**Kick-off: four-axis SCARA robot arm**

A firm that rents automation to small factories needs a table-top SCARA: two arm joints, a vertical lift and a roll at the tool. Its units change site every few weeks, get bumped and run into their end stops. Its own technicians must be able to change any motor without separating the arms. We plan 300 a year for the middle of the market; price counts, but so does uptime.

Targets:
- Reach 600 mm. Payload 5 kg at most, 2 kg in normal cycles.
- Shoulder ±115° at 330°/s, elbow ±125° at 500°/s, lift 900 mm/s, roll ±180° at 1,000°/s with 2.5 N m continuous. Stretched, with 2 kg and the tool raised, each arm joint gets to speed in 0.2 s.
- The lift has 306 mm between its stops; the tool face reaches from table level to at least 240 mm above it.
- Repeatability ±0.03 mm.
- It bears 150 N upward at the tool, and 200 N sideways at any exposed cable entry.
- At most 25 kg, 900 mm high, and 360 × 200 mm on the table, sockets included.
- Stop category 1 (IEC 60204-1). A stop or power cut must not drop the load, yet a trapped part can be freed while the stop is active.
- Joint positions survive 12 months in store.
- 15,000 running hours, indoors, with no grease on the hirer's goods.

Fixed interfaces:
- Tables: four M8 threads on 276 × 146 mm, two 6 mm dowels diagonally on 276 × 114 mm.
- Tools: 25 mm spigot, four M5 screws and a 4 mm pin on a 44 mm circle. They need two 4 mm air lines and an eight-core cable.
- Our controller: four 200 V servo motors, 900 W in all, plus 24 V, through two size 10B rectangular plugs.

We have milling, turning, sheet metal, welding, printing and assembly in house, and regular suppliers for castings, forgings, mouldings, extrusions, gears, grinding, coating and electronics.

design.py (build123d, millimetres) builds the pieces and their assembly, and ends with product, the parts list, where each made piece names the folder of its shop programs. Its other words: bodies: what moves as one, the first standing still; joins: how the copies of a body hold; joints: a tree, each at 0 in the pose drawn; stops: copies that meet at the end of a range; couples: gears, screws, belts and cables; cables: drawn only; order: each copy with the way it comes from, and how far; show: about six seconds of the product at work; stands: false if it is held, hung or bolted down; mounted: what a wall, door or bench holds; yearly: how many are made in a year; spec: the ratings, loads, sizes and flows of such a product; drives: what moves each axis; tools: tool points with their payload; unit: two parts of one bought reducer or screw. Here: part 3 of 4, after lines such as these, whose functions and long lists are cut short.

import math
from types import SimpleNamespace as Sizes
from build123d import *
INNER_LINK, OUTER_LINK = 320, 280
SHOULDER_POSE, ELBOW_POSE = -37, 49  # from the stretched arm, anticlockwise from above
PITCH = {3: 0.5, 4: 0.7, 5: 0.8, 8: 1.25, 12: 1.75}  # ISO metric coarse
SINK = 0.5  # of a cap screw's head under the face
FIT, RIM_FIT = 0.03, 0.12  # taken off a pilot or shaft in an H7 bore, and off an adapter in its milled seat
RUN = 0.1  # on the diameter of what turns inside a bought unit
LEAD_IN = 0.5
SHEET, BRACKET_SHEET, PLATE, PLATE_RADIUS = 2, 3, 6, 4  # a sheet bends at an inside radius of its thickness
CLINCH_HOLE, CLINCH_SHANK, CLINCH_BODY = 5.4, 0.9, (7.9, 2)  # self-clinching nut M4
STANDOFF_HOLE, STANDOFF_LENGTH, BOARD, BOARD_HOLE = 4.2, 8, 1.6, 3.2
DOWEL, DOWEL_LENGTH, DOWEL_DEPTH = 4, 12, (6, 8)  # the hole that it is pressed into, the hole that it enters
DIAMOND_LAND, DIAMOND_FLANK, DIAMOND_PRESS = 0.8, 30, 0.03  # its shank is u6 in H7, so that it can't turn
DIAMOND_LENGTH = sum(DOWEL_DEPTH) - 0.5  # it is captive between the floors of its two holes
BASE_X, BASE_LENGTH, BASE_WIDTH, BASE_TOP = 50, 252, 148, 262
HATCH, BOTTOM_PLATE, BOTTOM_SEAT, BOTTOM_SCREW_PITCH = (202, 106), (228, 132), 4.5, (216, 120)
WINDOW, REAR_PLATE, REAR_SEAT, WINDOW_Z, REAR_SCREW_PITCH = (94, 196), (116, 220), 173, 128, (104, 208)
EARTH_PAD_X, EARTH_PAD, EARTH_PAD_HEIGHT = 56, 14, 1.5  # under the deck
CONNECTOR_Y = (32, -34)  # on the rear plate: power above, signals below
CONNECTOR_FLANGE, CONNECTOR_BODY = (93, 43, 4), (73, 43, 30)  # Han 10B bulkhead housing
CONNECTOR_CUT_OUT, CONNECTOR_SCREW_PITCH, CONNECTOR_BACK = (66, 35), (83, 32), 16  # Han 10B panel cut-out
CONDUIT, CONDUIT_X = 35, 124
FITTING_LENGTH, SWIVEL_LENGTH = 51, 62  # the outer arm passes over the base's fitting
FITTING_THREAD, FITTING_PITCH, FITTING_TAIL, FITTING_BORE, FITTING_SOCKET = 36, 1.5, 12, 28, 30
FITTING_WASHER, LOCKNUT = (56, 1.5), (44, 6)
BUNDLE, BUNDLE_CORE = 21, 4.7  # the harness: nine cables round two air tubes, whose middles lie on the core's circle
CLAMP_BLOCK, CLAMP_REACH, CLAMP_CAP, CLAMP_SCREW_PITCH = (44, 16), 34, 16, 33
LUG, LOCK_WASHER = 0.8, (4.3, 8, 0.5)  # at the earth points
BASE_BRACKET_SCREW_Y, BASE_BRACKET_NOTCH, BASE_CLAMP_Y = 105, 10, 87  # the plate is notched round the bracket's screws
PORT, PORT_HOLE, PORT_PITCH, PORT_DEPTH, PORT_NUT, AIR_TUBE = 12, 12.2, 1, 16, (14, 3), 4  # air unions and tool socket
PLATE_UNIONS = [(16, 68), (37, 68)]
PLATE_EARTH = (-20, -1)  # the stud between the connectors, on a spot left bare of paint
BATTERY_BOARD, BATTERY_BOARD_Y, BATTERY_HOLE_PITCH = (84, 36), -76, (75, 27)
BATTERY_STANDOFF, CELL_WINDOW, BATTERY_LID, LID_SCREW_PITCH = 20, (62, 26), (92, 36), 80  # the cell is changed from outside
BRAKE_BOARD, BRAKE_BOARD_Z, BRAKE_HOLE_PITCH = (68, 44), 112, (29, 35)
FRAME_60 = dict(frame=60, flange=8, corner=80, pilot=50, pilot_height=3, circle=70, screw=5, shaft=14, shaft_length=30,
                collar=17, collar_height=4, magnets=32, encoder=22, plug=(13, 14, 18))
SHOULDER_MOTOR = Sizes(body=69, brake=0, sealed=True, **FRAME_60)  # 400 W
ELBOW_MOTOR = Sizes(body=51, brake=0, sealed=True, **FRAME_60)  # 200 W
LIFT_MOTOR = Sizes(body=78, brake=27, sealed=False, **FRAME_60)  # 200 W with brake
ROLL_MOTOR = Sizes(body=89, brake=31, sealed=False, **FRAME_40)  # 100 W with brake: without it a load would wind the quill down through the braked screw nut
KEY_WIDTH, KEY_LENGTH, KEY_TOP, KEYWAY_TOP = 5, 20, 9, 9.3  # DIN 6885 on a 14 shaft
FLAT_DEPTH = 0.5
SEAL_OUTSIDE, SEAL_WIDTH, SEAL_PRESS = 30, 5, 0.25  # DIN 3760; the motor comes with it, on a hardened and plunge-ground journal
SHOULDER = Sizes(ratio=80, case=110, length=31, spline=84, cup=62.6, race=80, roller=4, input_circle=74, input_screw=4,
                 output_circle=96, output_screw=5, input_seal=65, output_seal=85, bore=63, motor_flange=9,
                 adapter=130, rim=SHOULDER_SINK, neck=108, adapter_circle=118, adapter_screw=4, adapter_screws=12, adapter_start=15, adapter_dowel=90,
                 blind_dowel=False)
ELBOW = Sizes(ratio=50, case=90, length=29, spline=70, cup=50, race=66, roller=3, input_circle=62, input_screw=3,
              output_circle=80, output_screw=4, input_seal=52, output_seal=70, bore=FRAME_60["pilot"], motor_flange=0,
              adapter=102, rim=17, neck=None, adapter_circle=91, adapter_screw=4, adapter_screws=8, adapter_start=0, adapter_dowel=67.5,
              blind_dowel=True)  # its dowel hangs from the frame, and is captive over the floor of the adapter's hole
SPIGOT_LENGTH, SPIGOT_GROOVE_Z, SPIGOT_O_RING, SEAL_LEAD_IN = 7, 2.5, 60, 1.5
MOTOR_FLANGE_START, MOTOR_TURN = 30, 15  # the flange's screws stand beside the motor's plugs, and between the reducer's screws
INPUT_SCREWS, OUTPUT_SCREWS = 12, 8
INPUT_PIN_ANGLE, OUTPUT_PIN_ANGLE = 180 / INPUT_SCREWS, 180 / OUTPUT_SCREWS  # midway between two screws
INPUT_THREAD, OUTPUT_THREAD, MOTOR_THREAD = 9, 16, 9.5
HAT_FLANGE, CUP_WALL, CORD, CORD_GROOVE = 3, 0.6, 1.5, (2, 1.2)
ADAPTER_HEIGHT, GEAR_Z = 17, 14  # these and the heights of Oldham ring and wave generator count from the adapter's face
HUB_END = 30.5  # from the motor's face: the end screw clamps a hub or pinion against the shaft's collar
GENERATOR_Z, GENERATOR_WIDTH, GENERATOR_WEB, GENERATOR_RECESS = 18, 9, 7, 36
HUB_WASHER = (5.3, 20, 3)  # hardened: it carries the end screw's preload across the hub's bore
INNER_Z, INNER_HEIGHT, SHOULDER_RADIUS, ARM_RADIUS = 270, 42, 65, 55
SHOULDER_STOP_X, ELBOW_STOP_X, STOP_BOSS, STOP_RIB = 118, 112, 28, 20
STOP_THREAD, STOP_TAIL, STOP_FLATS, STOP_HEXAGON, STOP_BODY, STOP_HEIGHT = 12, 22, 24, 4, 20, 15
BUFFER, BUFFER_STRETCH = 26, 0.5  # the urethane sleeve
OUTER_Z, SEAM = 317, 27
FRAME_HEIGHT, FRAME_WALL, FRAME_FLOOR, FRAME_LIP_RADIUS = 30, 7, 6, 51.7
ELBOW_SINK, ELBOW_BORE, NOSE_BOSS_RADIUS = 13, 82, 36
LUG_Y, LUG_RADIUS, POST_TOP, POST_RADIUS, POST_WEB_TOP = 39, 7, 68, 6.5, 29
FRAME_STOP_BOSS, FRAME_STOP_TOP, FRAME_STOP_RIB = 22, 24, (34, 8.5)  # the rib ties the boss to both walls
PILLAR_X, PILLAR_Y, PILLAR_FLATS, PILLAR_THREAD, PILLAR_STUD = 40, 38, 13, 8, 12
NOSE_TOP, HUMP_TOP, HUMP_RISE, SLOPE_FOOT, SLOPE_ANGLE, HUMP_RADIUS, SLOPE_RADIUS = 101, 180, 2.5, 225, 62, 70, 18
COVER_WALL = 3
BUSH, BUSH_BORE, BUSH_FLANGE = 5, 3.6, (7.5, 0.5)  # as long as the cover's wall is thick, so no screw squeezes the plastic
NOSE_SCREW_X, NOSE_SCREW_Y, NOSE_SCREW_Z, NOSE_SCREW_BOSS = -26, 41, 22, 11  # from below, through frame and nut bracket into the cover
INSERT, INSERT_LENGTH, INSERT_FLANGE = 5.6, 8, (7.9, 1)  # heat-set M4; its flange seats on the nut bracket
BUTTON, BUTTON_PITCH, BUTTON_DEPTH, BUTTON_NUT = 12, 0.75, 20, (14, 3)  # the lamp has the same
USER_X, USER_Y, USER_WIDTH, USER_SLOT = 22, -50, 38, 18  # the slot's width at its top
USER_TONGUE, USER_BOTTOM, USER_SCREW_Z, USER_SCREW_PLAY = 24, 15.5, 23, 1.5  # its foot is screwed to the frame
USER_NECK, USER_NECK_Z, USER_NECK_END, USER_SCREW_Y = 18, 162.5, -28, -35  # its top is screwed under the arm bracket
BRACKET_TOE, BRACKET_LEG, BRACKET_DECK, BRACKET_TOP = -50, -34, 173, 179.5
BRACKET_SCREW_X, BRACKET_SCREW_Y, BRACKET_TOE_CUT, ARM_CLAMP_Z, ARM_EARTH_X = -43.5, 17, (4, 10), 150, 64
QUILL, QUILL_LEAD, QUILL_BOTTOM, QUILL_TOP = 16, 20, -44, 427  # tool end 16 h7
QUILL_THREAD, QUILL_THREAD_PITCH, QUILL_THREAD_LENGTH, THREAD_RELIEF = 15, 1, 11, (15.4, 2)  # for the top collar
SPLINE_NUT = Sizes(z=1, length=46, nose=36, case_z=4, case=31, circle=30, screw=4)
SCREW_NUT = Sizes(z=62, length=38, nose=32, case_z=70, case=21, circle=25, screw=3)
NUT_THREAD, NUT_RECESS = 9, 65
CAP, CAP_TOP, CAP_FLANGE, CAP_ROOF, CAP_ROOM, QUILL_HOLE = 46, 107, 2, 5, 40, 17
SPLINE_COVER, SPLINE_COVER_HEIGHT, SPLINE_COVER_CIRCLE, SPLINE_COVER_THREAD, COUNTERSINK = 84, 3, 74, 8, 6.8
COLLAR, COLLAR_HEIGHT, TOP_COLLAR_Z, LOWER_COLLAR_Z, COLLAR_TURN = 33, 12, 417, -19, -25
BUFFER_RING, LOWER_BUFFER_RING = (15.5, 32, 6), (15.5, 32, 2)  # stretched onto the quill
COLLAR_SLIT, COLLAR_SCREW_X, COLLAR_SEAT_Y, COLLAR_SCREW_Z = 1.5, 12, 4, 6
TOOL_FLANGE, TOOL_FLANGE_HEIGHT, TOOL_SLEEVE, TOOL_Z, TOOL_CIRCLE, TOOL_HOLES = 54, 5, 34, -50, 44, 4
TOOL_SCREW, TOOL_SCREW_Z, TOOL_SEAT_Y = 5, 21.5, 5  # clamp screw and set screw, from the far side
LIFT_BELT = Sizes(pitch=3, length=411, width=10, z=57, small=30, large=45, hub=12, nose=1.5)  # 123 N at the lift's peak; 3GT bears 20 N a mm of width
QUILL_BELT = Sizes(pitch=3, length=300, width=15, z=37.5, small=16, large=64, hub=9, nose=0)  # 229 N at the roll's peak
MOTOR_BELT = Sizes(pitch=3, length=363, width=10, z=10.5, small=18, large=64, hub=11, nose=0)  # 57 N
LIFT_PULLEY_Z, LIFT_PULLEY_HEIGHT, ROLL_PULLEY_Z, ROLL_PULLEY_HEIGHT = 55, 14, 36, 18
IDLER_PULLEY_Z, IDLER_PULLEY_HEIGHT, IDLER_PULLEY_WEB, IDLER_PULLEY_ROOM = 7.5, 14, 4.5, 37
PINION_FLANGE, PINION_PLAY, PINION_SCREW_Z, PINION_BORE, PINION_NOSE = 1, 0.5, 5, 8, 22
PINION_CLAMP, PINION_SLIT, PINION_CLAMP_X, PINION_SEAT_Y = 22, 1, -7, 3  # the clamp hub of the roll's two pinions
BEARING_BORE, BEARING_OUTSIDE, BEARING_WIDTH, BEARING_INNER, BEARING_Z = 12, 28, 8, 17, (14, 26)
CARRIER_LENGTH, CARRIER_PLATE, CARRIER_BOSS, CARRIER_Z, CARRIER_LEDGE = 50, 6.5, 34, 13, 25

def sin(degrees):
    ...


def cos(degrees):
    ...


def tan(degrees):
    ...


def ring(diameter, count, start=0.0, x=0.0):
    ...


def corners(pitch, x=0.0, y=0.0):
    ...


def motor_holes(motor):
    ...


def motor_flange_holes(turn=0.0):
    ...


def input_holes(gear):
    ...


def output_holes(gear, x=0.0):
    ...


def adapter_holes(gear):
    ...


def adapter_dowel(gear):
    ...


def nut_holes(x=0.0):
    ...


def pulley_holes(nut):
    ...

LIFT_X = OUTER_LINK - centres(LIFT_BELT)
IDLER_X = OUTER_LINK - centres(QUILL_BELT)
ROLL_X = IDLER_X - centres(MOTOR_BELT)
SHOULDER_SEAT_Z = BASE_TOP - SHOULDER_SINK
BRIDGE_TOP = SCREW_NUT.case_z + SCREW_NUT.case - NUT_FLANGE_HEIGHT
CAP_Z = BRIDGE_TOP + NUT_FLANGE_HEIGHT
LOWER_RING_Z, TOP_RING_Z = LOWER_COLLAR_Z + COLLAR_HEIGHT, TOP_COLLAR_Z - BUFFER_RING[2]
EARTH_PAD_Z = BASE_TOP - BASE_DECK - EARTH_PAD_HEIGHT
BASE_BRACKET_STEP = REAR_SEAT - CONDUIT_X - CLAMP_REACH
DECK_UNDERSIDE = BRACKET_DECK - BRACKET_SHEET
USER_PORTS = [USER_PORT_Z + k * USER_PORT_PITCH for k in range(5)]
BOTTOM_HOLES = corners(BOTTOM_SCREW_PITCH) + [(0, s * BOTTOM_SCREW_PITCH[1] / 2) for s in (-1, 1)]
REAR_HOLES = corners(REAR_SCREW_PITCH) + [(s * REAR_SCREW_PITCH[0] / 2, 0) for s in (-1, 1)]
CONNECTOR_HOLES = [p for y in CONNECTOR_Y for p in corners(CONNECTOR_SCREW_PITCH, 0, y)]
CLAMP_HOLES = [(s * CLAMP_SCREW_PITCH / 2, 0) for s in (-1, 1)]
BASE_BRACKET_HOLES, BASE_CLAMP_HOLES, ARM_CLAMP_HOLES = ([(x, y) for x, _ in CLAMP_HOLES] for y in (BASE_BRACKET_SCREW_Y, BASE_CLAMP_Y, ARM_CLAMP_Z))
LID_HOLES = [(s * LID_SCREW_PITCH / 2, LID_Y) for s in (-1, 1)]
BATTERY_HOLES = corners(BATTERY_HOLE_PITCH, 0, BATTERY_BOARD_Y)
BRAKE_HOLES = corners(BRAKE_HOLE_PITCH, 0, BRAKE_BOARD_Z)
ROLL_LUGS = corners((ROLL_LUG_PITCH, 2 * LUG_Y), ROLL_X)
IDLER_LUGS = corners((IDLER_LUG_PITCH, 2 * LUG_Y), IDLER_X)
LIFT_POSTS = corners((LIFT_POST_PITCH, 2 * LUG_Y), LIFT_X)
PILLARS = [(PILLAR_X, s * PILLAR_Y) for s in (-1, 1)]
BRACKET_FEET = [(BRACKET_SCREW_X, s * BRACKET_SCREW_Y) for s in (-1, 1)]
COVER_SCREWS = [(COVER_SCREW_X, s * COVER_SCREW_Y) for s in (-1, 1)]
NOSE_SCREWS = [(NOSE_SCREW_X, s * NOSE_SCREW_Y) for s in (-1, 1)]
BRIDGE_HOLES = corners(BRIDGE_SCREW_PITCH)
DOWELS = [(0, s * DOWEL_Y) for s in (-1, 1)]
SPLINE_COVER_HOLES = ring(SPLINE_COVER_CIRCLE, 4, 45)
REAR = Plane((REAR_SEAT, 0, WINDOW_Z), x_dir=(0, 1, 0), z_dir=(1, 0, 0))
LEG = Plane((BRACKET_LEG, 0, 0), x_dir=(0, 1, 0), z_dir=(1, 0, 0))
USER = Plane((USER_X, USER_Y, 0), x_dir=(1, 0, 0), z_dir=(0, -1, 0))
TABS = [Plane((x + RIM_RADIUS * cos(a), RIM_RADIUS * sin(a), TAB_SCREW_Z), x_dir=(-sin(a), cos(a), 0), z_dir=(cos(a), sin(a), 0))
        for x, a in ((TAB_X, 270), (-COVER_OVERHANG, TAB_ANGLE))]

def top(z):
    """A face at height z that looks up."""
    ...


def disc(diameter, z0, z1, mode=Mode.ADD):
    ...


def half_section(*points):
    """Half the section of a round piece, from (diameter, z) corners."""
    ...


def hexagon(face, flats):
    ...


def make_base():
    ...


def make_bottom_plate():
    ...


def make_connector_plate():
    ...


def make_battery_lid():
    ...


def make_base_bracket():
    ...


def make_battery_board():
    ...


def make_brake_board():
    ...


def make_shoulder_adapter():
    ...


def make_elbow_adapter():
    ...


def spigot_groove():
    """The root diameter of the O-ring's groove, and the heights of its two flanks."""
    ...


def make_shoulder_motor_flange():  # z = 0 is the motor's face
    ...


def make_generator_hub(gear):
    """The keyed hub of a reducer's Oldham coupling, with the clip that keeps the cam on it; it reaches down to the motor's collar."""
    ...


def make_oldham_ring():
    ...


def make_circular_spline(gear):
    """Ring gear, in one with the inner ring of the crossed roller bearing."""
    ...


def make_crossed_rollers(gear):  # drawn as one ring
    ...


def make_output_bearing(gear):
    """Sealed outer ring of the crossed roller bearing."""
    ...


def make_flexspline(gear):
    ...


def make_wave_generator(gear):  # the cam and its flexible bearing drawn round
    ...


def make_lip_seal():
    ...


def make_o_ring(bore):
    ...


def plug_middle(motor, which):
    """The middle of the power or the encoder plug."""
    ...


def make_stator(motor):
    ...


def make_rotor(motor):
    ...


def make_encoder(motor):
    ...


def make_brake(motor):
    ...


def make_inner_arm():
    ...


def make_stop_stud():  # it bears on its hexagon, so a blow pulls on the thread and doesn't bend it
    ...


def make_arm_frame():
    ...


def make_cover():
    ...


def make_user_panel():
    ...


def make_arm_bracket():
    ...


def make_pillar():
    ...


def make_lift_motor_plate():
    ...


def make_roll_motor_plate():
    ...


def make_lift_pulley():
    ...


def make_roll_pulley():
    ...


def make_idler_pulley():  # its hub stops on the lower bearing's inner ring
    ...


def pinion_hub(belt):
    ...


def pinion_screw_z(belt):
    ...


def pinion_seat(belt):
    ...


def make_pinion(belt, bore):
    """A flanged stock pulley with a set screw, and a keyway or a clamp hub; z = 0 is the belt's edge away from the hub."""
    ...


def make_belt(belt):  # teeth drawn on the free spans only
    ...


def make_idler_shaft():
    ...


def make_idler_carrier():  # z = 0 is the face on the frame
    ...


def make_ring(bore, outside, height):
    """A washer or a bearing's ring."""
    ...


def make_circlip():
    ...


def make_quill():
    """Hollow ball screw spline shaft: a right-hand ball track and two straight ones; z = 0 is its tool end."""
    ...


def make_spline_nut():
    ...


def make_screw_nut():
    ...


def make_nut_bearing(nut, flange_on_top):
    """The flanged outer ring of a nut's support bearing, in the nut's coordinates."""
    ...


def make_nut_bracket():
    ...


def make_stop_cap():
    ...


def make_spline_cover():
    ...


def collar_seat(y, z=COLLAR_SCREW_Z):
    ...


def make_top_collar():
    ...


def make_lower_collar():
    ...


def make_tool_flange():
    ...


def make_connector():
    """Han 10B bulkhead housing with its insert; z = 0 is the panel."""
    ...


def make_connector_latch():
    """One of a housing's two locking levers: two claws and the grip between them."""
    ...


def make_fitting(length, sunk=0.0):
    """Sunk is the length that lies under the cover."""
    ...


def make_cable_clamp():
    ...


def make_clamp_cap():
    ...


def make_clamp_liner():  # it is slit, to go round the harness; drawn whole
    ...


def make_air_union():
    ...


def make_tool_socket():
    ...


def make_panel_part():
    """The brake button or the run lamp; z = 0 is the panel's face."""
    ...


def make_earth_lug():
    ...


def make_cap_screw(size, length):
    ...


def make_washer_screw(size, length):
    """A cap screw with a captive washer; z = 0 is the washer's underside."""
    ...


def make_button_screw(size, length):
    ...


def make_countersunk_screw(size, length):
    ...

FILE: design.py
def make_set_screw(size, length):
    with BuildPart() as screw:
        revolve(half_section((0, -length), (0.77 * size, -length), (size, 0.12 * size - length), (size, 0), (0, 0)), Axis.Z)
        extrude(hexagon(top(0), size / 2), -0.4 * length, mode=Mode.SUBTRACT)
    return screw.part


def make_nut(size, flats, height):
    with BuildPart() as nut:
        extrude(hexagon(top(0), flats), height)
        disc(size, 0, height, Mode.SUBTRACT)
    return nut.part


def make_clinch_nut():
    with BuildPart() as nut:
        disc(CLINCH_BODY[0], 0, CLINCH_BODY[1])
        disc(CLINCH_HOLE, -CLINCH_SHANK, 0)
        disc(4, -CLINCH_SHANK, CLINCH_BODY[1], Mode.SUBTRACT)
    return nut.part


def make_cover_bush():
    """A flanged steel sleeve; z = 0 is the end that the screw clamps to the frame or the bracket."""
    with BuildPart() as bush:
        disc(BUSH, 0, COVER_WALL)
        chamfer(bush.edges().sort_by(Axis.Z)[0], 0.2)
        disc(BUSH_FLANGE[0], COVER_WALL, COVER_WALL + BUSH_FLANGE[1])
        disc(BUSH_BORE, 0, 2 * COVER_WALL, Mode.SUBTRACT)
    return bush.part


def make_cover_insert():
    with BuildPart() as insert:
        disc(INSERT_FLANGE[0], 0, INSERT_FLANGE[1])
        disc(INSERT, 0, INSERT_LENGTH)
        disc(4, 0, INSERT_LENGTH, Mode.SUBTRACT)
    return insert.part


def make_pin(size, length):
    with BuildPart() as pin:
        disc(size, 0, length)
        chamfer(pin.edges().filter_by(GeomType.CIRCLE), size / 10)
    return pin.part


def make_diamond_pin():  # z = 0 is the end of the round shank; the head's lands lie on the y axis
    head, shank = DOWEL - FIT, DOWEL_DEPTH[0]
    waist = DIAMOND_LAND / 2 + head / 2 * tan(DIAMOND_FLANK)
    point = waist / tan(DIAMOND_FLANK)
    with BuildPart() as pin:
        disc(DOWEL + DIAMOND_PRESS, 0, shank)
        disc(head, shank, DIAMOND_LENGTH)
        chamfer([pin.edges().filter_by(GeomType.CIRCLE).sort_by(Axis.Z)[k] for k in (0, -1)], LEAD_IN)
        with BuildSketch(top(shank)):
            Circle(DOWEL)
            Polygon((waist, 0), (0, point), (-waist, 0), (0, -point), align=None, mode=Mode.SUBTRACT)
        extrude(amount=DIAMOND_LENGTH, mode=Mode.SUBTRACT)
    return pin.part


# ================================================================ where the pieces stand
FLIP = Rot(180, 0, 0)
INNER = Pos(0, 0, INNER_Z) * Rot(0, 0, 180 + SHOULDER_POSE)
OUTER = INNER * Pos(INNER_LINK, 0, OUTER_Z - INNER_Z) * Rot(0, 0, ELBOW_POSE)
NOSE = OUTER * Pos(OUTER_LINK, 0, 0)
IDLER = OUTER * Pos(IDLER_X, 0, 0)
SHOULDER_IN = Pos(0, 0, SHOULDER_SEAT_Z)
SHOULDER_CAM = SHOULDER_IN * Rot(0, 0, MOTOR_TURN)
SHOULDER_FACE = SHOULDER_CAM * Pos(0, 0, -SHOULDER.motor_flange)
SHOULDER_OUT = SHOULDER_IN * Rot(0, 0, 180 + SHOULDER_POSE)
ELBOW_IN = OUTER * Pos(0, 0, ELBOW_SINK) * FLIP
ELBOW_OUT = OUTER * Rot(0, 0, -ELBOW_POSE) * Pos(0, 0, ELBOW_SINK) * FLIP
LIFT_FACE = OUTER * Pos(LIFT_X, 0, POST_TOP + PLATE) * Rot(0, 0, 90) * FLIP
ROLL_FACE = OUTER * Pos(ROLL_X, 0, FRAME_HEIGHT + PLATE) * Rot(0, 0, 90) * FLIP
LIFT_PINION = OUTER * Pos(LIFT_X, 0, LIFT_BELT.z + LIFT_BELT.width) * Rot(0, 0, 90) * FLIP
ROLL_PINION = OUTER * Pos(ROLL_X, 0, MOTOR_BELT.z) * Rot(0, 0, 90)
IDLER_PINION = IDLER * Pos(0, 0, QUILL_BELT.z)
TOP_COLLAR = NOSE * Pos(0, 0, TOP_COLLAR_Z) * Rot(0, 0, COLLAR_TURN)
LOWER_COLLAR = NOSE * Pos(0, 0, LOWER_COLLAR_Z) * Rot(0, 0, -90)
TOOL = NOSE * Pos(0, 0, TOOL_Z) * Rot(0, 0, 180)
PANEL = REAR.location
ARM_LEG = OUTER * LEG.location
BASE_EARTH = PANEL * Pos(*PLATE_EARTH, 0) * FLIP
ARM_EARTH = OUTER * Pos(ARM_EARTH_X, 0, DECK_UNDERSIDE) * FLIP * Rot(0, 0, 180)
CASTING_EARTH = Pos(EARTH_PAD_X, 0, EARTH_PAD_Z) * FLIP
BATTERY_FACE = PANEL * Pos(0, BATTERY_BOARD_Y, SHEET - BATTERY_STANDOFF - BOARD)
BRAKE_FACE = ARM_LEG * Pos(0, BRAKE_BOARD_Z, STANDOFF_LENGTH - BRACKET_SHEET)
USER_FACE = OUTER * USER.location
*ARM_PORTS, SOCKET_FACE, BUTTON_FACE, LAMP_FACE = (USER_FACE * Pos(0, z, 0) for z in USER_PORTS)
PLATE_PORTS = [PANEL * Pos(*p, SHEET) for p in PLATE_UNIONS]
ROOF_SEATS, TAB_SEATS = [OUTER * Pos(*p, BRACKET_TOP) for p in COVER_SCREWS], [OUTER * face.location for face in TABS]
CLAMPS = [PANEL * Pos(0, BASE_CLAMP_Y, -BASE_BRACKET_STEP) * FLIP, ARM_LEG * Pos(0, ARM_CLAMP_Z, 0)]
STOPS = [INNER * Pos(SHOULDER_STOP_X, 0, 0) * FLIP, OUTER * Pos(ELBOW_STOP_X, 0, 0) * FLIP]


def up(frame, z=0.0):
    return frame * Pos(0, 0, z)


def each(frame, points, z, piece, flip=False):
    return [frame * Pos(x, y, z) * (FLIP if flip else Pos()) * piece for x, y in points]


def reducer_pins(gear, fixed, turning, pin):
    """These clock the reducer on the adapter, and the inner arm on the reducer."""
    sunk = DOWEL_DEPTH[0]
    return [fixed * Rot(0, 0, INPUT_PIN_ANGLE) * Pos(gear.input_circle / 2, 0, GEAR_Z - sunk) * pin,
            turning * Rot(0, 0, OUTPUT_PIN_ANGLE) * Pos(gear.output_circle / 2, 0, GEAR_Z + gear.length + sunk) * FLIP * pin]


def against(frame, z, radius, size, length):
    """A set screw whose tip bears at that radius, on the +x side."""
    return frame * Pos(radius + length, 0, z) * Rot(0, 90, 0) * make_set_screw(size, length)


if __name__ == "__main__":
    oldham, seal, connector, latch = make_oldham_ring(), make_lip_seal(), make_connector(), make_connector_latch()
    hub_washer, standoff, battery_standoff = make_ring(*HUB_WASHER), *(make_ring(3, STANDOFF_HOLE, h) for h in (STANDOFF_LENGTH, BATTERY_STANDOFF))
    inner_ring = make_ring(BEARING_BORE, BEARING_INNER, BEARING_WIDTH)
    outer_ring = make_ring(BEARING_INNER + RUN, BEARING_OUTSIDE, BEARING_WIDTH)
    clinch, lug, stud, earth_nut = make_clinch_nut(), make_earth_lug(), make_pin(4, 12), make_nut(4, 7, 3.2)
    dowel, diamond, union, port_nut = make_pin(DOWEL, DOWEL_LENGTH), make_diamond_pin(), make_air_union(), make_nut(PORT, *PORT_NUT)
    sleeve = make_ring(STOP_BODY - BUFFER_STRETCH, BUFFER, STOP_HEIGHT - STOP_HEXAGON)
    m3x10, m4x8, m4x12, m4x16 = make_cap_screw(3, 10), make_cap_screw(4, 8), make_cap_screw(4, 12), make_cap_screw(4, 16)
    m5x12, m5x16, low_m3x8, low_m4x8 = make_cap_screw(5, 12), make_cap_screw(5, 16), make_button_screw(3, 8), make_button_screw(4, 8)
    m4x10, low_m4x10 = make_cap_screw(4, 10), make_button_screw(4, 10)
    drives, earths = (SHOULDER_FACE, ELBOW_IN), (BASE_EARTH, ARM_EARTH, CASTING_EARTH)
    slotted = [(ROLL_LUGS, FRAME_HEIGHT + PLATE), (IDLER_LUGS, FRAME_HEIGHT + CARRIER_PLATE), (LIFT_POSTS, POST_TOP + PLATE)]
    assembly = Compound(children=[
        make_base(),  # Base-1
        Pos(BASE_X, 0, BOTTOM_SEAT - SHEET) * make_bottom_plate(),  # Bottom plate-1

        *each(Pos(BASE_X, 0, 0), BOTTOM_HOLES, BOTTOM_SEAT - SHEET, low_m4x8, flip=True),  # Plate screw
        PANEL * make_connector_plate(),  # Connector plate-1
        *each(PANEL, REAR_HOLES, SHEET, low_m4x8),  # Plate screw
        up(PANEL, SHEET) * make_battery_lid(),  # Battery lid-1
        *each(PANEL, LID_HOLES, 2 * SHEET, low_m4x8),  # Plate screw
        *each(PANEL, [(0, y) for y in CONNECTOR_Y], SHEET, connector),  # Connector
        *[PANEL * Pos(0, y, SHEET) * Rot(0, 0, a) * latch for y in CONNECTOR_Y for a in (0, 180)],  # Connector latch
        *each(PANEL, CONNECTOR_HOLES, SHEET + CONNECTOR_FLANGE[2], m4x8),  # Connector screw
        *[f * union for f in PLATE_PORTS + ARM_PORTS],  # Air union
        *[up(f, -SHEET - PORT_NUT[1]) * port_nut for f in PLATE_PORTS],  # Bulkhead nut
        up(PANEL, -BASE_BRACKET_STEP) * make_base_bracket(),  # Base bracket-1
        *each(PANEL, BASE_BRACKET_HOLES, 0, make_button_screw(4, 20)),  # Base bracket screw
        *each(PANEL, CONNECTOR_HOLES + LID_HOLES, 0, clinch, flip=True),  # Clinch nut
        *each(PANEL, BASE_BRACKET_HOLES, -BASE_BRACKET_STEP, clinch, flip=True),  # Clinch nut
        *[f * make_cable_clamp() for f in CLAMPS],  # Cable clamp
        *[f * make_clamp_cap() for f in CLAMPS],  # Clamp cap
        *[f * make_clamp_liner() for f in CLAMPS],  # Clamp liner
        *[s for f in CLAMPS for s in each(f, CLAMP_HOLES, -BRACKET_SHEET, make_cap_screw(4, 50), flip=True)],  # Clamp screw
        up(BASE_EARTH, -SHEET) * stud,  # Earth stud-1
        up(ARM_EARTH, -BRACKET_SHEET) * stud,  # Earth stud-2
        *[f * lug for f in earths],  # Earth lug
        *[up(f, LUG) * make_ring(*LOCK_WASHER) for f in earths],  # Toothed lock washer
        *[up(f, LUG + LOCK_WASHER[2]) * earth_nut for f in (BASE_EARTH, ARM_EARTH)],  # Earth nut
        up(CASTING_EARTH, LUG + LOCK_WASHER[2]) * m4x10,  # Earth screw-1
        *each(PANEL, BATTERY_HOLES, SHEET, battery_standoff, flip=True),  # Battery standoff
        *each(ARM_LEG, BRAKE_HOLES, -BRACKET_SHEET, standoff),  # Standoff
        BATTERY_FACE * make_battery_board(),  # Battery board-1
        BRAKE_FACE * make_brake_board(),  # Brake board-1
        *each(BATTERY_FACE, corners(BATTERY_HOLE_PITCH), 0, low_m3x8, flip=True),  # Board screw
        *each(BRAKE_FACE, corners(BRAKE_HOLE_PITCH), BOARD, low_m3x8),  # Board screw
        Pos(CONDUIT_X, 0, BASE_TOP) * make_ring(FITTING_THREAD + 0.3, *FITTING_WASHER),  # Fitting washer-1
        Pos(CONDUIT_X, 0, BASE_TOP + FITTING_WASHER[1]) * make_fitting(FITTING_LENGTH),  # Base fitting-1

        SHOULDER_IN * make_shoulder_adapter(),  # Shoulder adapter-1
        *each(SHOULDER_IN, adapter_holes(SHOULDER), SHOULDER.rim - 4 - SINK, m4x12),  # Shoulder adapter screw
        up(SHOULDER_IN, GEAR_Z) * make_circular_spline(SHOULDER),  # Shoulder circular spline-1
        up(SHOULDER_IN, GEAR_Z) * make_crossed_rollers(SHOULDER),  # Shoulder crossed rollers-1
        up(SHOULDER_OUT, GEAR_Z) * make_output_bearing(SHOULDER),  # Shoulder output bearing-1
        up(SHOULDER_OUT, GEAR_Z) * make_flexspline(SHOULDER),  # Shoulder flexspline-1
        up(SHOULDER_CAM, GENERATOR_Z) * make_wave_generator(SHOULDER),  # Shoulder wave generator-1
        up(SHOULDER_IN, GEAR_Z + CORD_GROOVE[1] / 2) * make_o_ring(SHOULDER.input_seal),  # Shoulder input O-ring-1
        up(SHOULDER_IN, GEAR_Z + SHOULDER.length - CORD_GROOVE[1] / 2) * make_o_ring(SHOULDER.output_seal),  # Shoulder output O-ring-1
        *each(SHOULDER_IN, input_holes(SHOULDER), 4 + SINK, m4x16, flip=True),  # Shoulder input screw
        *each(INNER, output_holes(SHOULDER), INNER_HEIGHT - 5 - SINK, make_cap_screw(5, 25)),  # Shoulder output screw
        SHOULDER_FACE * make_shoulder_motor_flange(),  # Shoulder motor flange-1
        up(SHOULDER_FACE, sum(spigot_groove()[1:]) / 2) * make_o_ring(SHOULDER.bore - CORD_GROOVE[1] - CORD),  # Motor flange O-ring-1
        *each(SHOULDER_FACE, motor_flange_holes(), 0, m4x16, flip=True),  # Motor flange screw
        SHOULDER_FACE * make_stator(SHOULDER_MOTOR),  # Shoulder stator-1
        SHOULDER_FACE * make_rotor(SHOULDER_MOTOR),  # Shoulder rotor-1
        SHOULDER_FACE * make_encoder(SHOULDER_MOTOR),  # Shoulder encoder-1
        *[s for f in drives for s in each(f, motor_holes(SHOULDER_MOTOR), -SHOULDER_MOTOR.flange, m5x16, flip=True)],  # Motor screw
        *[up(f, FRAME_60["pilot_height"] - SEAL_WIDTH) * seal for f in drives],  # Lip seal
        *[up(f, CORD_GROOVE[1] / 2) * make_o_ring(FRAME_60["pilot"]) for f in drives],  # Motor O-ring
        SHOULDER_CAM * make_generator_hub(SHOULDER),  # Shoulder generator hub-1
        SHOULDER_CAM * oldham,  # Shoulder Oldham ring-1
        *[up(f, HUB_END) * hub_washer for f in (*drives, LIFT_FACE)],  # Hub washer
        *[up(f, HUB_END + HUB_WASHER[2]) * m5x12 for f in (*drives, LIFT_FACE)],  # Hub screw
        INNER * make_inner_arm(),  # Inner arm-1
        *each(SHOULDER_IN, adapter_dowel(SHOULDER), -DOWEL_DEPTH[0], dowel),  # Shoulder dowel
        *reducer_pins(SHOULDER, SHOULDER_IN, SHOULDER_OUT, diamond),  # Shoulder diamond pin
        *[f * make_stop_stud() for f in STOPS],  # Stop stud
        up(STOPS[0], STOP_HEXAGON) * sleeve,  # Shoulder buffer-1
        up(STOPS[1], STOP_HEXAGON) * sleeve,  # Elbow buffer-1

        OUTER * make_arm_frame(),  # Arm frame-1
        ELBOW_IN * make_elbow_adapter(),  # Elbow adapter-1
        *each(ELBOW_IN, adapter_holes(ELBOW), ELBOW.rim - 4 - SINK, make_cap_screw(4, 20)),  # Elbow adapter screw
        up(ELBOW_IN, GEAR_Z) * make_circular_spline(ELBOW),  # Elbow circular spline-1
        up(ELBOW_IN, GEAR_Z) * make_crossed_rollers(ELBOW),  # Elbow crossed rollers-1
        up(ELBOW_OUT, GEAR_Z) * make_output_bearing(ELBOW),  # Elbow output bearing-1
        up(ELBOW_OUT, GEAR_Z) * make_flexspline(ELBOW),  # Elbow flexspline-1
        up(ELBOW_IN, GENERATOR_Z) * make_wave_generator(ELBOW),  # Elbow wave generator-1
        ELBOW_IN * make_generator_hub(ELBOW),  # Elbow generator hub-1
        ELBOW_IN * oldham,  # Elbow Oldham ring-1
        *each(ELBOW_IN, adapter_dowel(ELBOW), -DOWEL_DEPTH[0], dowel),  # Elbow dowel
        *reducer_pins(ELBOW, ELBOW_IN, ELBOW_OUT, diamond),  # Elbow diamond pin
        up(ELBOW_IN, GEAR_Z + CORD_GROOVE[1] / 2) * make_o_ring(ELBOW.input_seal),  # Elbow input O-ring-1
        up(ELBOW_IN, GEAR_Z + ELBOW.length - CORD_GROOVE[1] / 2) * make_o_ring(ELBOW.output_seal),  # Elbow output O-ring-1
        *each(ELBOW_IN, input_holes(ELBOW), 3 + SINK, make_cap_screw(3, 16), flip=True),  # Elbow input screw
        *each(INNER, output_holes(ELBOW, INNER_LINK), 4 + SINK, make_cap_screw(4, 25), flip=True),  # Elbow output screw
        ELBOW_IN * make_stator(ELBOW_MOTOR),  # Elbow stator-1
        ELBOW_IN * make_rotor(ELBOW_MOTOR),  # Elbow rotor-1
        ELBOW_IN * make_encoder(ELBOW_MOTOR),  # Elbow encoder-1

        up(NOSE, SPLINE_NUT.z) * make_spline_nut(),  # Spline nut-1
        up(NOSE, SPLINE_NUT.z) * make_nut_bearing(SPLINE_NUT, flange_on_top=False),  # Spline nut bearing-1
        *each(NOSE, nut_holes(), SPLINE_NUT.case_z, make_button_screw(4, 16), flip=True),  # Spline nut screw
        NOSE * FLIP * make_spline_cover(),  # Spline cover-1
        *each(NOSE, SPLINE_COVER_HOLES, -SPLINE_COVER_HEIGHT, make_countersunk_screw(3, 8), flip=True),  # Spline cover screw
        up(NOSE, ROLL_PULLEY_Z + ROLL_PULLEY_HEIGHT) * FLIP * make_roll_pulley(),  # Roll pulley-1
        *each(NOSE, pulley_holes(SPLINE_NUT), ROLL_PULLEY_Z + ROLL_PULLEY_HEIGHT - 4 - SINK, m4x10),  # Roll pulley screw
        up(IDLER, FRAME_HEIGHT) * make_idler_carrier(),  # Idler carrier-1
        up(IDLER, IDLER_PULLEY_Z) * make_idler_shaft(),  # Idler shaft-1
        *[up(IDLER, z) * inner_ring for z in BEARING_Z],  # Bearing inner ring
        *[up(IDLER, z) * outer_ring for z in BEARING_Z],  # Bearing outer ring
        up(IDLER, BEARING_Z[1] + BEARING_WIDTH) * make_circlip(),  # Circlip-1
        up(IDLER, IDLER_PULLEY_Z) * make_idler_pulley(),  # Idler pulley-1
        IDLER_PINION * make_pinion(QUILL_BELT, PINION_BORE),  # Idler pinion-1
        ROLL_PINION * make_pinion(MOTOR_BELT, ROLL_MOTOR.shaft),  # Roll pinion-1
        LIFT_PINION * make_pinion(LIFT_BELT, LIFT_MOTOR.shaft),  # Lift pinion-1
        IDLER_PINION * pinion_seat(QUILL_BELT).location * m3x10,  # Pinion clamp screw-1
        ROLL_PINION * pinion_seat(MOTOR_BELT).location * m3x10,  # Pinion clamp screw-2
        against(IDLER_PINION, pinion_screw_z(QUILL_BELT), PINION_BORE / 2 - FLAT_DEPTH, 4, 6),  # Pinion set screw-1
        against(ROLL_PINION, pinion_screw_z(MOTOR_BELT), ROLL_MOTOR.shaft / 2 - FLAT_DEPTH, 4, 6),  # Pinion set screw-2
        against(LIFT_PINION, pinion_screw_z(LIFT_BELT), KEY_TOP, 4, 6),  # Pinion set screw-3
        OUTER * Pos(ROLL_X, 0, FRAME_HEIGHT) * make_roll_motor_plate(),  # Roll motor plate-1
        ROLL_FACE * make_stator(ROLL_MOTOR),  # Roll stator-1
        ROLL_FACE * make_rotor(ROLL_MOTOR),  # Roll rotor-1
        ROLL_FACE * make_brake(ROLL_MOTOR),  # Roll brake-1
        ROLL_FACE * make_encoder(ROLL_MOTOR),  # Roll encoder-1
        *each(ROLL_FACE, motor_holes(ROLL_MOTOR), -ROLL_MOTOR.flange, m4x12, flip=True),  # Roll motor screw
        OUTER * Pos(ROLL_X, 0, MOTOR_BELT.z) * make_belt(MOTOR_BELT),  # Roll motor belt-1
        up(IDLER, QUILL_BELT.z) * make_belt(QUILL_BELT),  # Roll quill belt-1
        *[s for points, z in slotted for s in each(OUTER, points, z, make_washer_screw(4, 16))],  # Tension screw

        up(NOSE, QUILL_BOTTOM) * make_quill(),  # Quill-1
        up(NOSE, SCREW_NUT.z) * make_screw_nut(),  # Screw nut-1
        up(NOSE, SCREW_NUT.z) * make_nut_bearing(SCREW_NUT, flange_on_top=True),  # Screw nut bearing-1
        up(NOSE, FRAME_HEIGHT) * make_nut_bracket(),  # Nut bracket-1
        NOSE * Pos(*DOWELS[0], FRAME_HEIGHT - DOWEL_DEPTH[0]) * dowel,  # Dowel-1
        NOSE * Pos(*DOWELS[1], FRAME_HEIGHT - DOWEL_DEPTH[0]) * Rot(0, 0, 90) * diamond,  # Diamond pin-1
        *each(NOSE, BRIDGE_HOLES, BRIDGE_TOP, make_cap_screw(5, 65)),  # Nut bracket screw
        up(NOSE, CAP_Z) * make_stop_cap(),  # Stop cap-1
        *each(NOSE, nut_holes(), CAP_Z + CAP_FLANGE, m4x16),  # Nut screw
        up(NOSE, LIFT_PULLEY_Z) * make_lift_pulley(),  # Lift pulley-1
        *each(NOSE, pulley_holes(SCREW_NUT), LIFT_PULLEY_Z + 3 + SINK, m3x10, flip=True),  # Lift pulley screw
        OUTER * Pos(LIFT_X, 0, POST_TOP) * make_lift_motor_plate(),  # Lift motor plate-1
        LIFT_FACE * make_stator(LIFT_MOTOR),  # Lift stator-1
        LIFT_FACE * make_rotor(LIFT_MOTOR),  # Lift rotor-1
        LIFT_FACE * make_brake(LIFT_MOTOR),  # Lift brake-1
        LIFT_FACE * make_encoder(LIFT_MOTOR),  # Lift encoder-1
        *each(LIFT_FACE, motor_holes(LIFT_MOTOR), -LIFT_MOTOR.flange, make_cap_screw(5, 14), flip=True),  # Lift motor screw
        OUTER * Pos(LIFT_X, 0, LIFT_BELT.z) * make_belt(LIFT_BELT),  # Lift belt-1
        TOP_COLLAR * make_top_collar(),  # Top collar-1
        LOWER_COLLAR * make_lower_collar(),  # Lower collar-1
        *[f * collar_seat(COLLAR_SEAT_Y).location * m4x12 for f in (TOP_COLLAR, LOWER_COLLAR)],  # Collar screw
        up(NOSE, TOP_RING_Z) * make_ring(*BUFFER_RING),  # Buffer ring-1
        up(NOSE, LOWER_RING_Z) * make_ring(*LOWER_BUFFER_RING),  # Lower buffer ring-1
        TOOL * make_tool_flange(),  # Tool flange-1
        TOOL * collar_seat(TOOL_SEAT_Y, TOOL_SCREW_Z).location * m5x16,  # Flange clamp screw-1
        against(TOOL * Rot(0, 0, 90), TOOL_SCREW_Z, QUILL / 2 - FLAT_DEPTH, TOOL_SCREW, 8),  # Flange set screw-1

        *each(OUTER, PILLARS, FRAME_HEIGHT, make_pillar()),  # Pillar
        OUTER * make_arm_bracket(),  # Arm bracket-1
        *each(OUTER, BRACKET_FEET, FRAME_HEIGHT + BRACKET_SHEET, m4x10),  # Bracket foot screw
        *each(OUTER, PILLARS, BRACKET_DECK, low_m4x10),  # Pillar screw
        up(OUTER, BRACKET_DECK) * make_fitting(SWIVEL_LENGTH, HUMP_TOP - BRACKET_DECK),  # Swivel fitting-1
        up(OUTER, DECK_UNDERSIDE - LOCKNUT[1]) * make_nut(FITTING_THREAD, *LOCKNUT),  # Locknut-1
        OUTER * make_cover(),  # Cover-1
        *[f * make_cover_bush() for f in ROOF_SEATS + TAB_SEATS],  # Cover bush
        *[up(f, COVER_WALL + BUSH_FLANGE[1]) * low_m3x8 for f in ROOF_SEATS],  # Cover screw
        *[up(f, COVER_WALL + BUSH_FLANGE[1]) * make_button_screw(3, 10) for f in TAB_SEATS],  # Rim screw
        *each(NOSE, NOSE_SCREWS, BRIDGE_TOP, make_cover_insert()),  # Cover insert
        *each(NOSE, NOSE_SCREWS, NOSE_SCREW_Z, make_cap_screw(4, 70), flip=True),  # Nose screw
        OUTER * make_user_panel(),  # User panel-1
        USER_FACE * Pos(0, USER_SCREW_Z, 0) * low_m4x10,  # User panel screw-1
        OUTER * Pos(USER_X, USER_SCREW_Y, BRACKET_DECK) * low_m4x10,  # User panel screw-2
        BUTTON_FACE * make_panel_part(),  # Brake button-1
        LAMP_FACE * make_panel_part(),  # Run lamp-1
        *[up(f, -BRACKET_SHEET - BUTTON_NUT[1]) * make_nut(BUTTON, *BUTTON_NUT) for f in (BUTTON_FACE, LAMP_FACE)],  # Panel nut
        SOCKET_FACE * make_tool_socket(),  # Tool socket-1
        *[up(f, -BRACKET_SHEET - PORT_NUT[1]) * port_nut for f in (*ARM_PORTS, SOCKET_FACE)],  # Bulkhead nut
    ])


# ================================================================ the product
RED, BLACK = "#ee1c1c", "#2b2c29"
UP, DOWN = (0, 0, 1), (0, 0, -1)


def at(frame, x=0.0, y=0.0, z=0.0):
    return [round(v, 3) for v in (frame * Pos(x, y, z)).position]


def way(frame, x=0.0, y=0.0, z=0.0):
    return [round(v, 4) for v in ((frame * Pos(x, y, z)).position - frame.position).normalized()]


def copies(name, last, first=1):
    return [f"{name}-{k}" for k in range(first, last + 1)]


def made(name, material, finish, **more):
    return {name: {"folder": name.lower().replace(" ", "_"), "material": material, "finish": finish, **more}}


def bought(name, what, finish=None, **more):
    return {name: {"bought": what, **({"finish": finish} if finish else {}), **more}}


def thread(size, start, end, male=False, pitch=None):
    return {"male": male, "d": size, "pitch": pitch or PITCH[size], "from": list(start), "to": list(end)}


def tapped(points, size, z0, z1):
    return [thread(size, (x, y, z0), (x, y, z1)) for x, y in points]


def reducer_pieces(joint, gear, size, grams):
    what, end = f"strain wave reducer size {size}, {gear.ratio}:1, hat type with crossed roller bearing and Oldham coupling", gear.length - HAT_FLANGE
    return {**bought(f"{joint} circular spline", what, "steel", grams=grams[0], threads=tapped(input_holes(gear), gear.input_screw, 0, INPUT_THREAD)),
            **bought(f"{joint} crossed rollers", what, "steel", grams=grams[1]),
            **bought(f"{joint} output bearing", what, "blackened steel", grams=grams[2],
                     threads=tapped(output_holes(gear), gear.output_screw, end, end - OUTPUT_THREAD)),
            **bought(f"{joint} flexspline", what, "steel", grams=grams[3]),
            **bought(f"{joint} wave generator", what, "steel", grams=grams[4]),
            **bought(f"{joint} generator hub", what, "steel", grams=grams[5]),
            **bought(f"{joint} Oldham ring", what, "steel", grams=17),
            **bought(f"{joint} input O-ring", f"ORING {gear.input_seal}x{CORD}", material="rubber NBR"),
            **bought(f"{joint} output O-ring", f"ORING {gear.output_seal}x{CORD}", material="rubber NBR")}


def motor_pieces(joint, motor, rating, grams):
    what = f"AC servo motor 200 V {rating}, 3000 rpm, 5000 rpm peak, 17 bit absolute encoder"
    end = tapped([(0, 0)], 5, motor.shaft_length, motor.shaft_length - 12) if motor.frame == FRAME_60["frame"] else []
    return {**bought(f"{joint} stator", what, "dark grey paint", grams=grams[0]),
            **bought(f"{joint} rotor", what, "steel", grams=grams[1], threads=end),
            **bought(f"{joint} encoder", what, "black plastic", grams=grams[2]),
            **(bought(f"{joint} brake", what, "steel", grams=grams[3]) if motor.brake else {})}


def pinion_piece(name, belt, bore, grams):
    z, hub, keyed = pinion_screw_z(belt), pinion_hub(belt) / 2, bore == FRAME_60["shaft"]
    clamp = thread(3, (PINION_CLAMP_X, -PINION_SLIT, z), (PINION_CLAMP_X, -math.sqrt(hub ** 2 - PINION_CLAMP_X ** 2), z))
    what = f"flanged timing pulley {belt.pitch}GT, {belt.small} teeth, {belt.width} belt, bore {bore} with {'keyway' if keyed else 'clamp hub'}"
    return bought(name, what, "aluminium", material="aluminium 7075-T6", grams=grams,
                  threads=[thread(4, (hub, 0, z), (bore / 2, 0, z))] + ([] if keyed else [clamp]))


def belt_piece(name, belt, grams):
    return bought(name, f"timing belt {belt.length}-{belt.pitch}GT-{belt.width}, glass cord", "black rubber", material="rubber CR", grams=grams)


def motor_parts(joint):
    return [f"{joint} {part}-1" for part in ("stator", "rotor", "encoder") + ("brake",) * (joint in ("Lift", "Roll"))]


def gear_parts(joint):
    return [f"{joint} {part}-1" for part in ("circular spline", "crossed rollers", "output bearing", "flexspline")]


def generator_parts(joint):
    return [f"{joint} {part}-1" for part in ("generator hub", "Oldham ring", "wave generator")]


def clamp_parts(k):
    return [f"{name}-{k}" for name in ("Cable clamp", "Clamp liner", "Clamp cap")]


def put(names, frame=Pos(), side=UP, travel=30, **more):
    return {"put": [names] if isinstance(names, str) else names, "from": way(frame, *side), "travel": travel, **more}


def group(name, first, *steps):
    return {"group": name, "steps": [{"put": [first] if isinstance(first, str) else first}, *steps]}


def end_screw_steps(k, frame):
    return [put(f"Hub washer-{k}", frame, UP, 25), put(f"Hub screw-{k}", frame, UP, 30)]


def drive_steps(joint, frame, k):
    """Reducer and motor onto the adapter of the shoulder (k = 1) or the elbow (k = 2).

    The wave generator is fitted to its motor on the bench; the two go in, and come out, as one."""
    motor_screws = put(copies("Motor screw", 4 * k, 4 * k - 3), frame, DOWN, 80)
    flange, fixing = [], motor_screws
    if joint == "Shoulder":
        flange = [put("Shoulder motor flange-1", frame, UP, 40), motor_screws, put("Motor flange O-ring-1", frame, UP, 40)]
        fixing = put(copies("Motor flange screw", 4), frame, DOWN, 110)
    return [put(f"{joint} diamond pin-1", frame, UP, 15), put(f"{joint} input O-ring-1", frame, UP, 15),
            put(gear_parts(joint), frame, UP, 30),
            put(copies(f"{joint} input screw", INPUT_SCREWS), frame, DOWN, 30),
            group(f"{joint} motor", motor_parts(joint), put(f"Lip seal-{k}", frame, UP, 40), put(f"Motor O-ring-{k}", frame, UP, 40),
                  *flange, put(generator_parts(joint), frame, UP, 50), *end_screw_steps(k, frame)),
            put(f"@{joint} motor", frame, DOWN, 70), fixing, put(f"{joint} output O-ring-1", frame, UP, 10)]


def belt_step(name):
    """An endless belt is hung over its pinion's flange on the bench; the large pulleys have no flange, and slide into it."""
    return {"put": [f"{name}-1"], "in_place": "threaded"}


def pinion_steps(k, frame):
    return [put(f"Pinion set screw-{k}", frame, AHEAD, 15), put(f"Pinion clamp screw-{k}", frame, (0, 1, 0), 20)]


def stop_steps(k, joint):
    return [put(f"Stop stud-{k}", side=DOWN), put(f"{joint} buffer-1", side=DOWN, travel=15)]


def port_steps(name, nut, face):
    return [put(name, face), put(f"Bulkhead nut-{nut}", face, DOWN, 20)]


def earth_steps(k, frame):
    return [put(f"{name}-{k}", frame, UP, 15) for name in ("Earth lug", "Toothed lock washer", "Earth nut")]


# The conduit stands in the upright plane through both fittings: (share of the way, height, slope in degrees, body).
CONDUIT_LINE = [(0, BASE_TOP + FITTING_WASHER[1] + FITTING_LENGTH, 90, "base"), (-0.018, 495, 90, "base"), (0.15, 657, 30, "inner arm"), (0.53, 696, 0, "inner arm"),
                (0.85, 660, -34, "inner arm"), (1, OUTER_Z + BRACKET_DECK + SWIVEL_LENGTH, -90, "outer arm")]
# Under its clamp the harness hangs in a loop, so the rear plate can be drawn out by 150 with all its leads on: (x, height, slope).
SERVICE_LOOP = [(80, 48, 180), (40, 88, 90), (82, 146, 30), (CONDUIT_X, WINDOW_Z + BASE_CLAMP_Y - CLAMP_BLOCK[1] / 2, 90)]
SPAN = Vector(OUTER.position.X - CONDUIT_X, OUTER.position.Y)
ACROSS = Vector(UP).cross(SPAN.normalized())


def through_conduit(along=0.0, across=0.0):
    points = []
    for share, z, slope, body in CONDUIT_LINE:
        heading = SPAN.normalized() * cos(slope) + Vector(UP) * sin(slope)
        place = Vector(CONDUIT_X, 0, z) + SPAN * share + ACROSS.cross(heading) * along + ACROSS * across
        points.append([body, [round(v, 2) for v in place], [round(v, 4) for v in heading]])
    return points


def point(body, frame, place, heading):
    return [body, at(frame, *place), way(frame, *heading)]


def at_plug(body, frame, motor, which, heading):
    """Where a cable that comes with that heading enters a motor's plug."""
    size = Vector(motor.plug[0], motor.plug[1], motor.plug[2] - 4 * (which == "encoder"))
    return point(body, frame, plug_middle(motor, which) - Vector(*(s * h / 2 for s, h in zip(size, heading))), heading)


def at_brake(frame, motor):
    """Where a brake's lead enters the power plug, from below."""
    return at_plug("outer arm", frame, motor, "power", DOWN)


def at_connector(which, x, y):
    return point("base", PANEL, (x, CONNECTOR_Y[which] + y, SHEET - CONNECTOR_BACK), DOWN)


def through_base(dx, dy):
    """The harness's service loop, for the cable that lies so far off its middle in the clamp."""
    return [in_base((x + dx * sin(slope), dy, z - dx * cos(slope)), (cos(slope), 0, sin(slope))) for x, z, slope in SERVICE_LOOP]


def harness(d, finish, angle, start, end):
    """A cable from the rear plate, round the service loop and through clamps and conduit; angle is its place in the bundle."""
    line = through_conduit(*ring(BUNDLE_CORE if finish == AIR else BUNDLE - d, 1, angle)[0])
    x, y, _ = line[0][1]
    clamp_out = ["outer arm", [*line[-1][1][:2], OUTER_Z + ARM_CLAMP_Z - CLAMP_BLOCK[1] / 2], list(DOWN)]
    return lead(d, finish, *start, *through_base(x - CONDUIT_X, y), *line, clamp_out, *end)


def lead(d, finish, *points):
    return {"d": d, "finish": finish, "through": list(points)}


def in_base(place, heading):
    return point("base", Pos(), place, heading)


def in_arm(place, heading):
    return point("outer arm", OUTER, place, heading)


def at_board(body, face, socket, heading):
    return point(body, face, (*socket, BOARD + 2), heading)


def at_panel_part(face):
    return point("outer arm", face, (0, 0, -BUTTON_DEPTH), UP)


def at_port(body, face, heading):
    return point(body, face, (0, 0, -PORT_DEPTH), heading)


def at_lug(body, frame):
    return point(body, frame, (16, 0, 2.5), (-1, 0, 0))


AHEAD, BACK, PLUG_SIDE = (1, 0, 0), (-1, 0, 0), (0, 1, 0)

POWER, SIGNAL, EARTH, AIR = "orange rubber", "grey rubber", "green rubber", "blue plastic"
QUILL_SET = "ball screw spline 16 x 20 lead C5, hollow, with rotary screw nut"
SPLINE_SET = "rotary ball spline nut for a 16 ball screw spline, with support bearing"
CONNECTOR_SET = "heavy-duty connector Han 10B, bulkhead housing with two latches and keyed 42-pin 10 A 250 V insert"
CLAMP_SET = f"two-piece harness clamp with slit rubber liner, for a {BUNDLE} bundle"
DIAMOND_PIN = f"diamond locating pin {DOWEL} x {DIAMOND_LENGTH}, shank u6, head {DOWEL - FIT:g}, hardened and ground"
PORT_MALE = [thread(PORT, (0, 0, 0), (0, 0, -10), True, PORT_PITCH)]
PANEL_MALE = [thread(BUTTON, (0, 0, 0), (0, 0, -10), True, BUTTON_PITCH)]
FITTING_MALE = [thread(FITTING_THREAD, (0, 0, 0), (0, 0, -FITTING_TAIL), True, FITTING_PITCH)]
# Screws of the drives, pulleys and tool flange are set in medium thread locker
SCREWS = {"Plate screw": "ISO7380 M4x8", "Connector screw": "ISO4762 M4x8", "Clamp screw": "ISO4762 M4x50", "Board screw": "ISO7380 M3x8",
          "Shoulder adapter screw": "ISO4762 M4x12", "Shoulder input screw": "ISO4762 M4x16", "Shoulder output screw": "ISO4762 M5x25",
          "Elbow adapter screw": "ISO4762 M4x20", "Elbow input screw": "ISO4762 M3x16", "Elbow output screw": "ISO4762 M4x25",
          "Motor screw": "ISO4762 M5x16", "Hub screw": "ISO4762 M5x12", "Nut screw": "ISO4762 M4x16", "Base bracket screw": "ISO7380 M4x20",
          "Spline cover screw": "ISO10642 M3x8", "Roll pulley screw": "ISO4762 M4x10", "Lift pulley screw": "ISO4762 M3x10",
          "Pinion clamp screw": "ISO4762 M3x10", "Pinion set screw": "ISO4026 M4x6", "Flange set screw": "ISO4026 M5x8",
          "Roll motor screw": "ISO4762 M4x12", "Lift motor screw": "ISO4762 M5x14", "Flange clamp screw": "ISO4762 M5x16",
          "Nut bracket screw": "ISO4762 M5x65", "Collar screw": "ISO4762 M4x12", "Bracket foot screw": "ISO4762 M4x10",
          "Pillar screw": "ISO7380 M4x10", "Cover screw": "ISO7380 M3x8", "Spline nut screw": "ISO7380 M4x16", "Earth screw": "ISO4762 M4x10",
          "Motor flange screw": "ISO4762 M4x16", "Rim screw": "ISO7380 M3x10", "Nose screw": "ISO4762 M4x70", "User panel screw": "ISO7380 M4x10"}

product = {
    "name": "Four-axis SCARA robot, 600 mm reach",
    "yearly": 300,
    "pieces": {
        **made("Base", "aluminium A356", f"{RED} paint"),
        **made("Inner arm", "aluminium A356", f"{RED} paint", threads=tapped([(SHOULDER_STOP_X, 0)], STOP_THREAD, 0, STOP_TAIL + 3)),
        **made("Arm frame", "aluminium A356", f"{RED} paint",
               threads=tapped(PILLARS, PILLAR_THREAD, FRAME_HEIGHT, FRAME_HEIGHT - PILLAR_STUD - 2)
               + tapped([(ELBOW_STOP_X, 0)], STOP_THREAD, 0, FRAME_STOP_TOP)),
        **made("Cover", "ABS V0", f"{RED} plastic"),
        **made("Connector plate", "steel DC01", f"{RED} paint"),
        **made("Battery lid", "steel DC01", f"{RED} paint"),
        **made("User panel", "steel DC01", f"{RED} paint"),
        **made("Bottom plate", "steel DC01", "zinc steel"),
        **made("Base bracket", "steel DC01", "zinc steel"),
        **made("Arm bracket", "steel DC01", "zinc steel"),
        **made("Lift motor plate", "mild steel S235", "zinc steel"),
        **made("Roll motor plate", "mild steel S235", "zinc steel"),
        **made("Shoulder adapter", "aluminium 6061-T6", "#1e1e1e anodised"),
        **made("Shoulder motor flange", "aluminium 6061-T6", "#1e1e1e anodised"),
        **made("Elbow adapter", "aluminium 6061-T6", "#1e1e1e anodised"),
        **made("Stop stud", "alloy steel 42CrMo4", "blackened steel",
               threads=[thread(STOP_THREAD, (0, 0, -2 * PITCH[STOP_THREAD]), (0, 0, -STOP_TAIL), True)]),
        **made("Nut bracket", "aluminium 6061-T6", "anodised aluminium"),
        **made("Idler carrier", "aluminium 6061-T6", "anodised aluminium"),
        **made("Idler shaft", "steel C45", "steel"),
        **made("Idler pulley", "aluminium 6061-T6", "anodised aluminium"),
        **made("Roll pulley", "aluminium 6061-T6", "anodised aluminium"),
        **made("Lift pulley", "aluminium 6061-T6", "anodised aluminium"),
        **made("Pillar", "aluminium 6061-T6", "aluminium", threads=[thread(PILLAR_THREAD, (0, 0, -2 * PITCH[PILLAR_THREAD]), (0, 0, -PILLAR_STUD), True)]),
        **made("Stop cap", "aluminium 6061-T6", "#1e1e1e anodised"),
        **made("Spline cover", "aluminium 6061-T6", "#1e1e1e anodised"),
        **made("Top collar", "steel C45", "blackened steel",
               threads=[thread(QUILL_THREAD, (0, 0, 0), (0, 0, QUILL_TOP - TOP_COLLAR_Z - THREAD_RELIEF[1]), pitch=QUILL_THREAD_PITCH)]),
        **made("Lower collar", "steel C45", "blackened steel"),
        **made("Tool flange", "steel C45", "blackened steel"),
        **made("Battery board", "FR4", "green plastic"),
        **made("Brake board", "FR4", "green plastic"),
        **motor_pieces("Shoulder", SHOULDER_MOTOR, "400 W, 1.27 N m, 2.8 A, with shaft seal", (720, 330, 70)),
        **motor_pieces("Elbow", ELBOW_MOTOR, "200 W, 0.64 N m, 1.5 A, with shaft seal", (510, 230, 70)),
        **motor_pieces("Lift", LIFT_MOTOR, "200 W, 0.64 N m, 1.5 A, with 24 V 1.5 N m spring-applied brake", (590, 260, 70, 260)),
        **motor_pieces("Roll", ROLL_MOTOR, "100 W, 0.32 N m, 1.3 A, with 24 V 0.32 N m spring-applied brake", (370, 120, 40, 110)),
        **reducer_pieces("Shoulder", SHOULDER, 25, (340, 50, 560, 130, 130, 82)),
        **reducer_pieces("Elbow", ELBOW, 20, (225, 25, 340, 80, 70, 75)),
        **bought("Lip seal", "radial shaft seal 17 x 30 x 5", "black rubber", material="rubber NBR", grams=4),
        **bought("Motor O-ring", f"ORING {FRAME_60['pilot']}x{CORD}", material="rubber NBR"),
        **bought("Motor flange O-ring", f"ORING {SPIGOT_O_RING}x{CORD}", material="rubber NBR"),
        **bought("Hub washer", "hardened washer 5.3 x 20 x 3, 45 HRC", "blackened steel", grams=6.9),
        **bought("Shoulder buffer", "urethane sleeve 19.5 x 26 x 11, 95 Shore A", "black rubber", material="TPU", grams=3),
        **bought("Elbow buffer", "urethane sleeve 19.5 x 26 x 11, 95 Shore A", "black rubber", material="TPU", grams=3),
        **bought("Buffer ring", "cellular urethane buffer ring 15.5 x 32 x 6, 500 kg/m3", "black rubber", material="foam", grams=1.8),
        **bought("Lower buffer ring", "urethane washer 15.5 x 32 x 2, 90 Shore A", "black rubber", material="TPU", grams=1.5),
        **bought("Quill", QUILL_SET, "steel", material="hardened shaft steel", grams=360,
                 threads=[thread(QUILL_THREAD, (0, 0, QUILL_TOP - QUILL_BOTTOM), (0, 0, QUILL_TOP - QUILL_BOTTOM - QUILL_THREAD_LENGTH),
                                 True, QUILL_THREAD_PITCH)]),
        **bought("Screw nut", QUILL_SET, "steel", grams=230, threads=tapped(pulley_holes(SCREW_NUT), SCREW_NUT.screw, 0, NUT_THREAD)),
        **bought("Screw nut bearing", QUILL_SET, "steel", grams=160),
        **bought("Spline nut", SPLINE_SET, "steel", grams=190,
                 threads=tapped(pulley_holes(SPLINE_NUT), SPLINE_NUT.screw, SPLINE_NUT.length, SPLINE_NUT.length - NUT_THREAD)),
        **bought("Spline nut bearing", SPLINE_SET, "steel", grams=140),
        **pinion_piece("Lift pinion", LIFT_BELT, LIFT_MOTOR.shaft, 36),
        **pinion_piece("Roll pinion", MOTOR_BELT, ROLL_MOTOR.shaft, 15),
        **pinion_piece("Idler pinion", QUILL_BELT, PINION_BORE, 13),
        **belt_piece("Lift belt", LIFT_BELT, 10),
        **belt_piece("Roll motor belt", MOTOR_BELT, 9),
        **belt_piece("Roll quill belt", QUILL_BELT, 11),
        **bought("Bearing inner ring", "BEARING 6001"),
        **bought("Bearing outer ring", "BEARING 6001"),
        **bought("Circlip", "internal circlip DIN 472 28 x 1.2", "blackened steel", material="spring steel", flexible=True, grams=1.8),
        # The two inserts are coded differently, so the plugs can't be swapped. The latches swing; they are drawn fixed
        **bought("Connector", CONNECTOR_SET, f"{BLACK} paint", grams=230),
        **bought("Connector latch", CONNECTOR_SET, f"{BLACK} plastic", grams=10),
        **bought("Base fitting", "conduit fitting AD34.5, M36 x 1.5", f"{BLACK} plastic", material="PA6", grams=55, threads=FITTING_MALE),
        # Its socket turns with the conduit; socket and stem are drawn as one
        **bought("Swivel fitting", "swivel conduit fitting AD34.5, M36 x 1.5", f"{BLACK} plastic", material="PA6", grams=70, threads=FITTING_MALE),
        **bought("Fitting washer", "sealing washer for M36, 56 x 1.5", f"{BLACK} plastic", material="PA6", grams=2.5),
        **bought("Locknut", "conduit locknut M36 x 1.5", "black plastic", material="PA6", grams=5,
                 threads=[thread(FITTING_THREAD, (0, 0, 0), (0, 0, LOCKNUT[1]), pitch=FITTING_PITCH)]),
        **bought("Cable clamp", CLAMP_SET, "black plastic", material="PA6", grams=21),
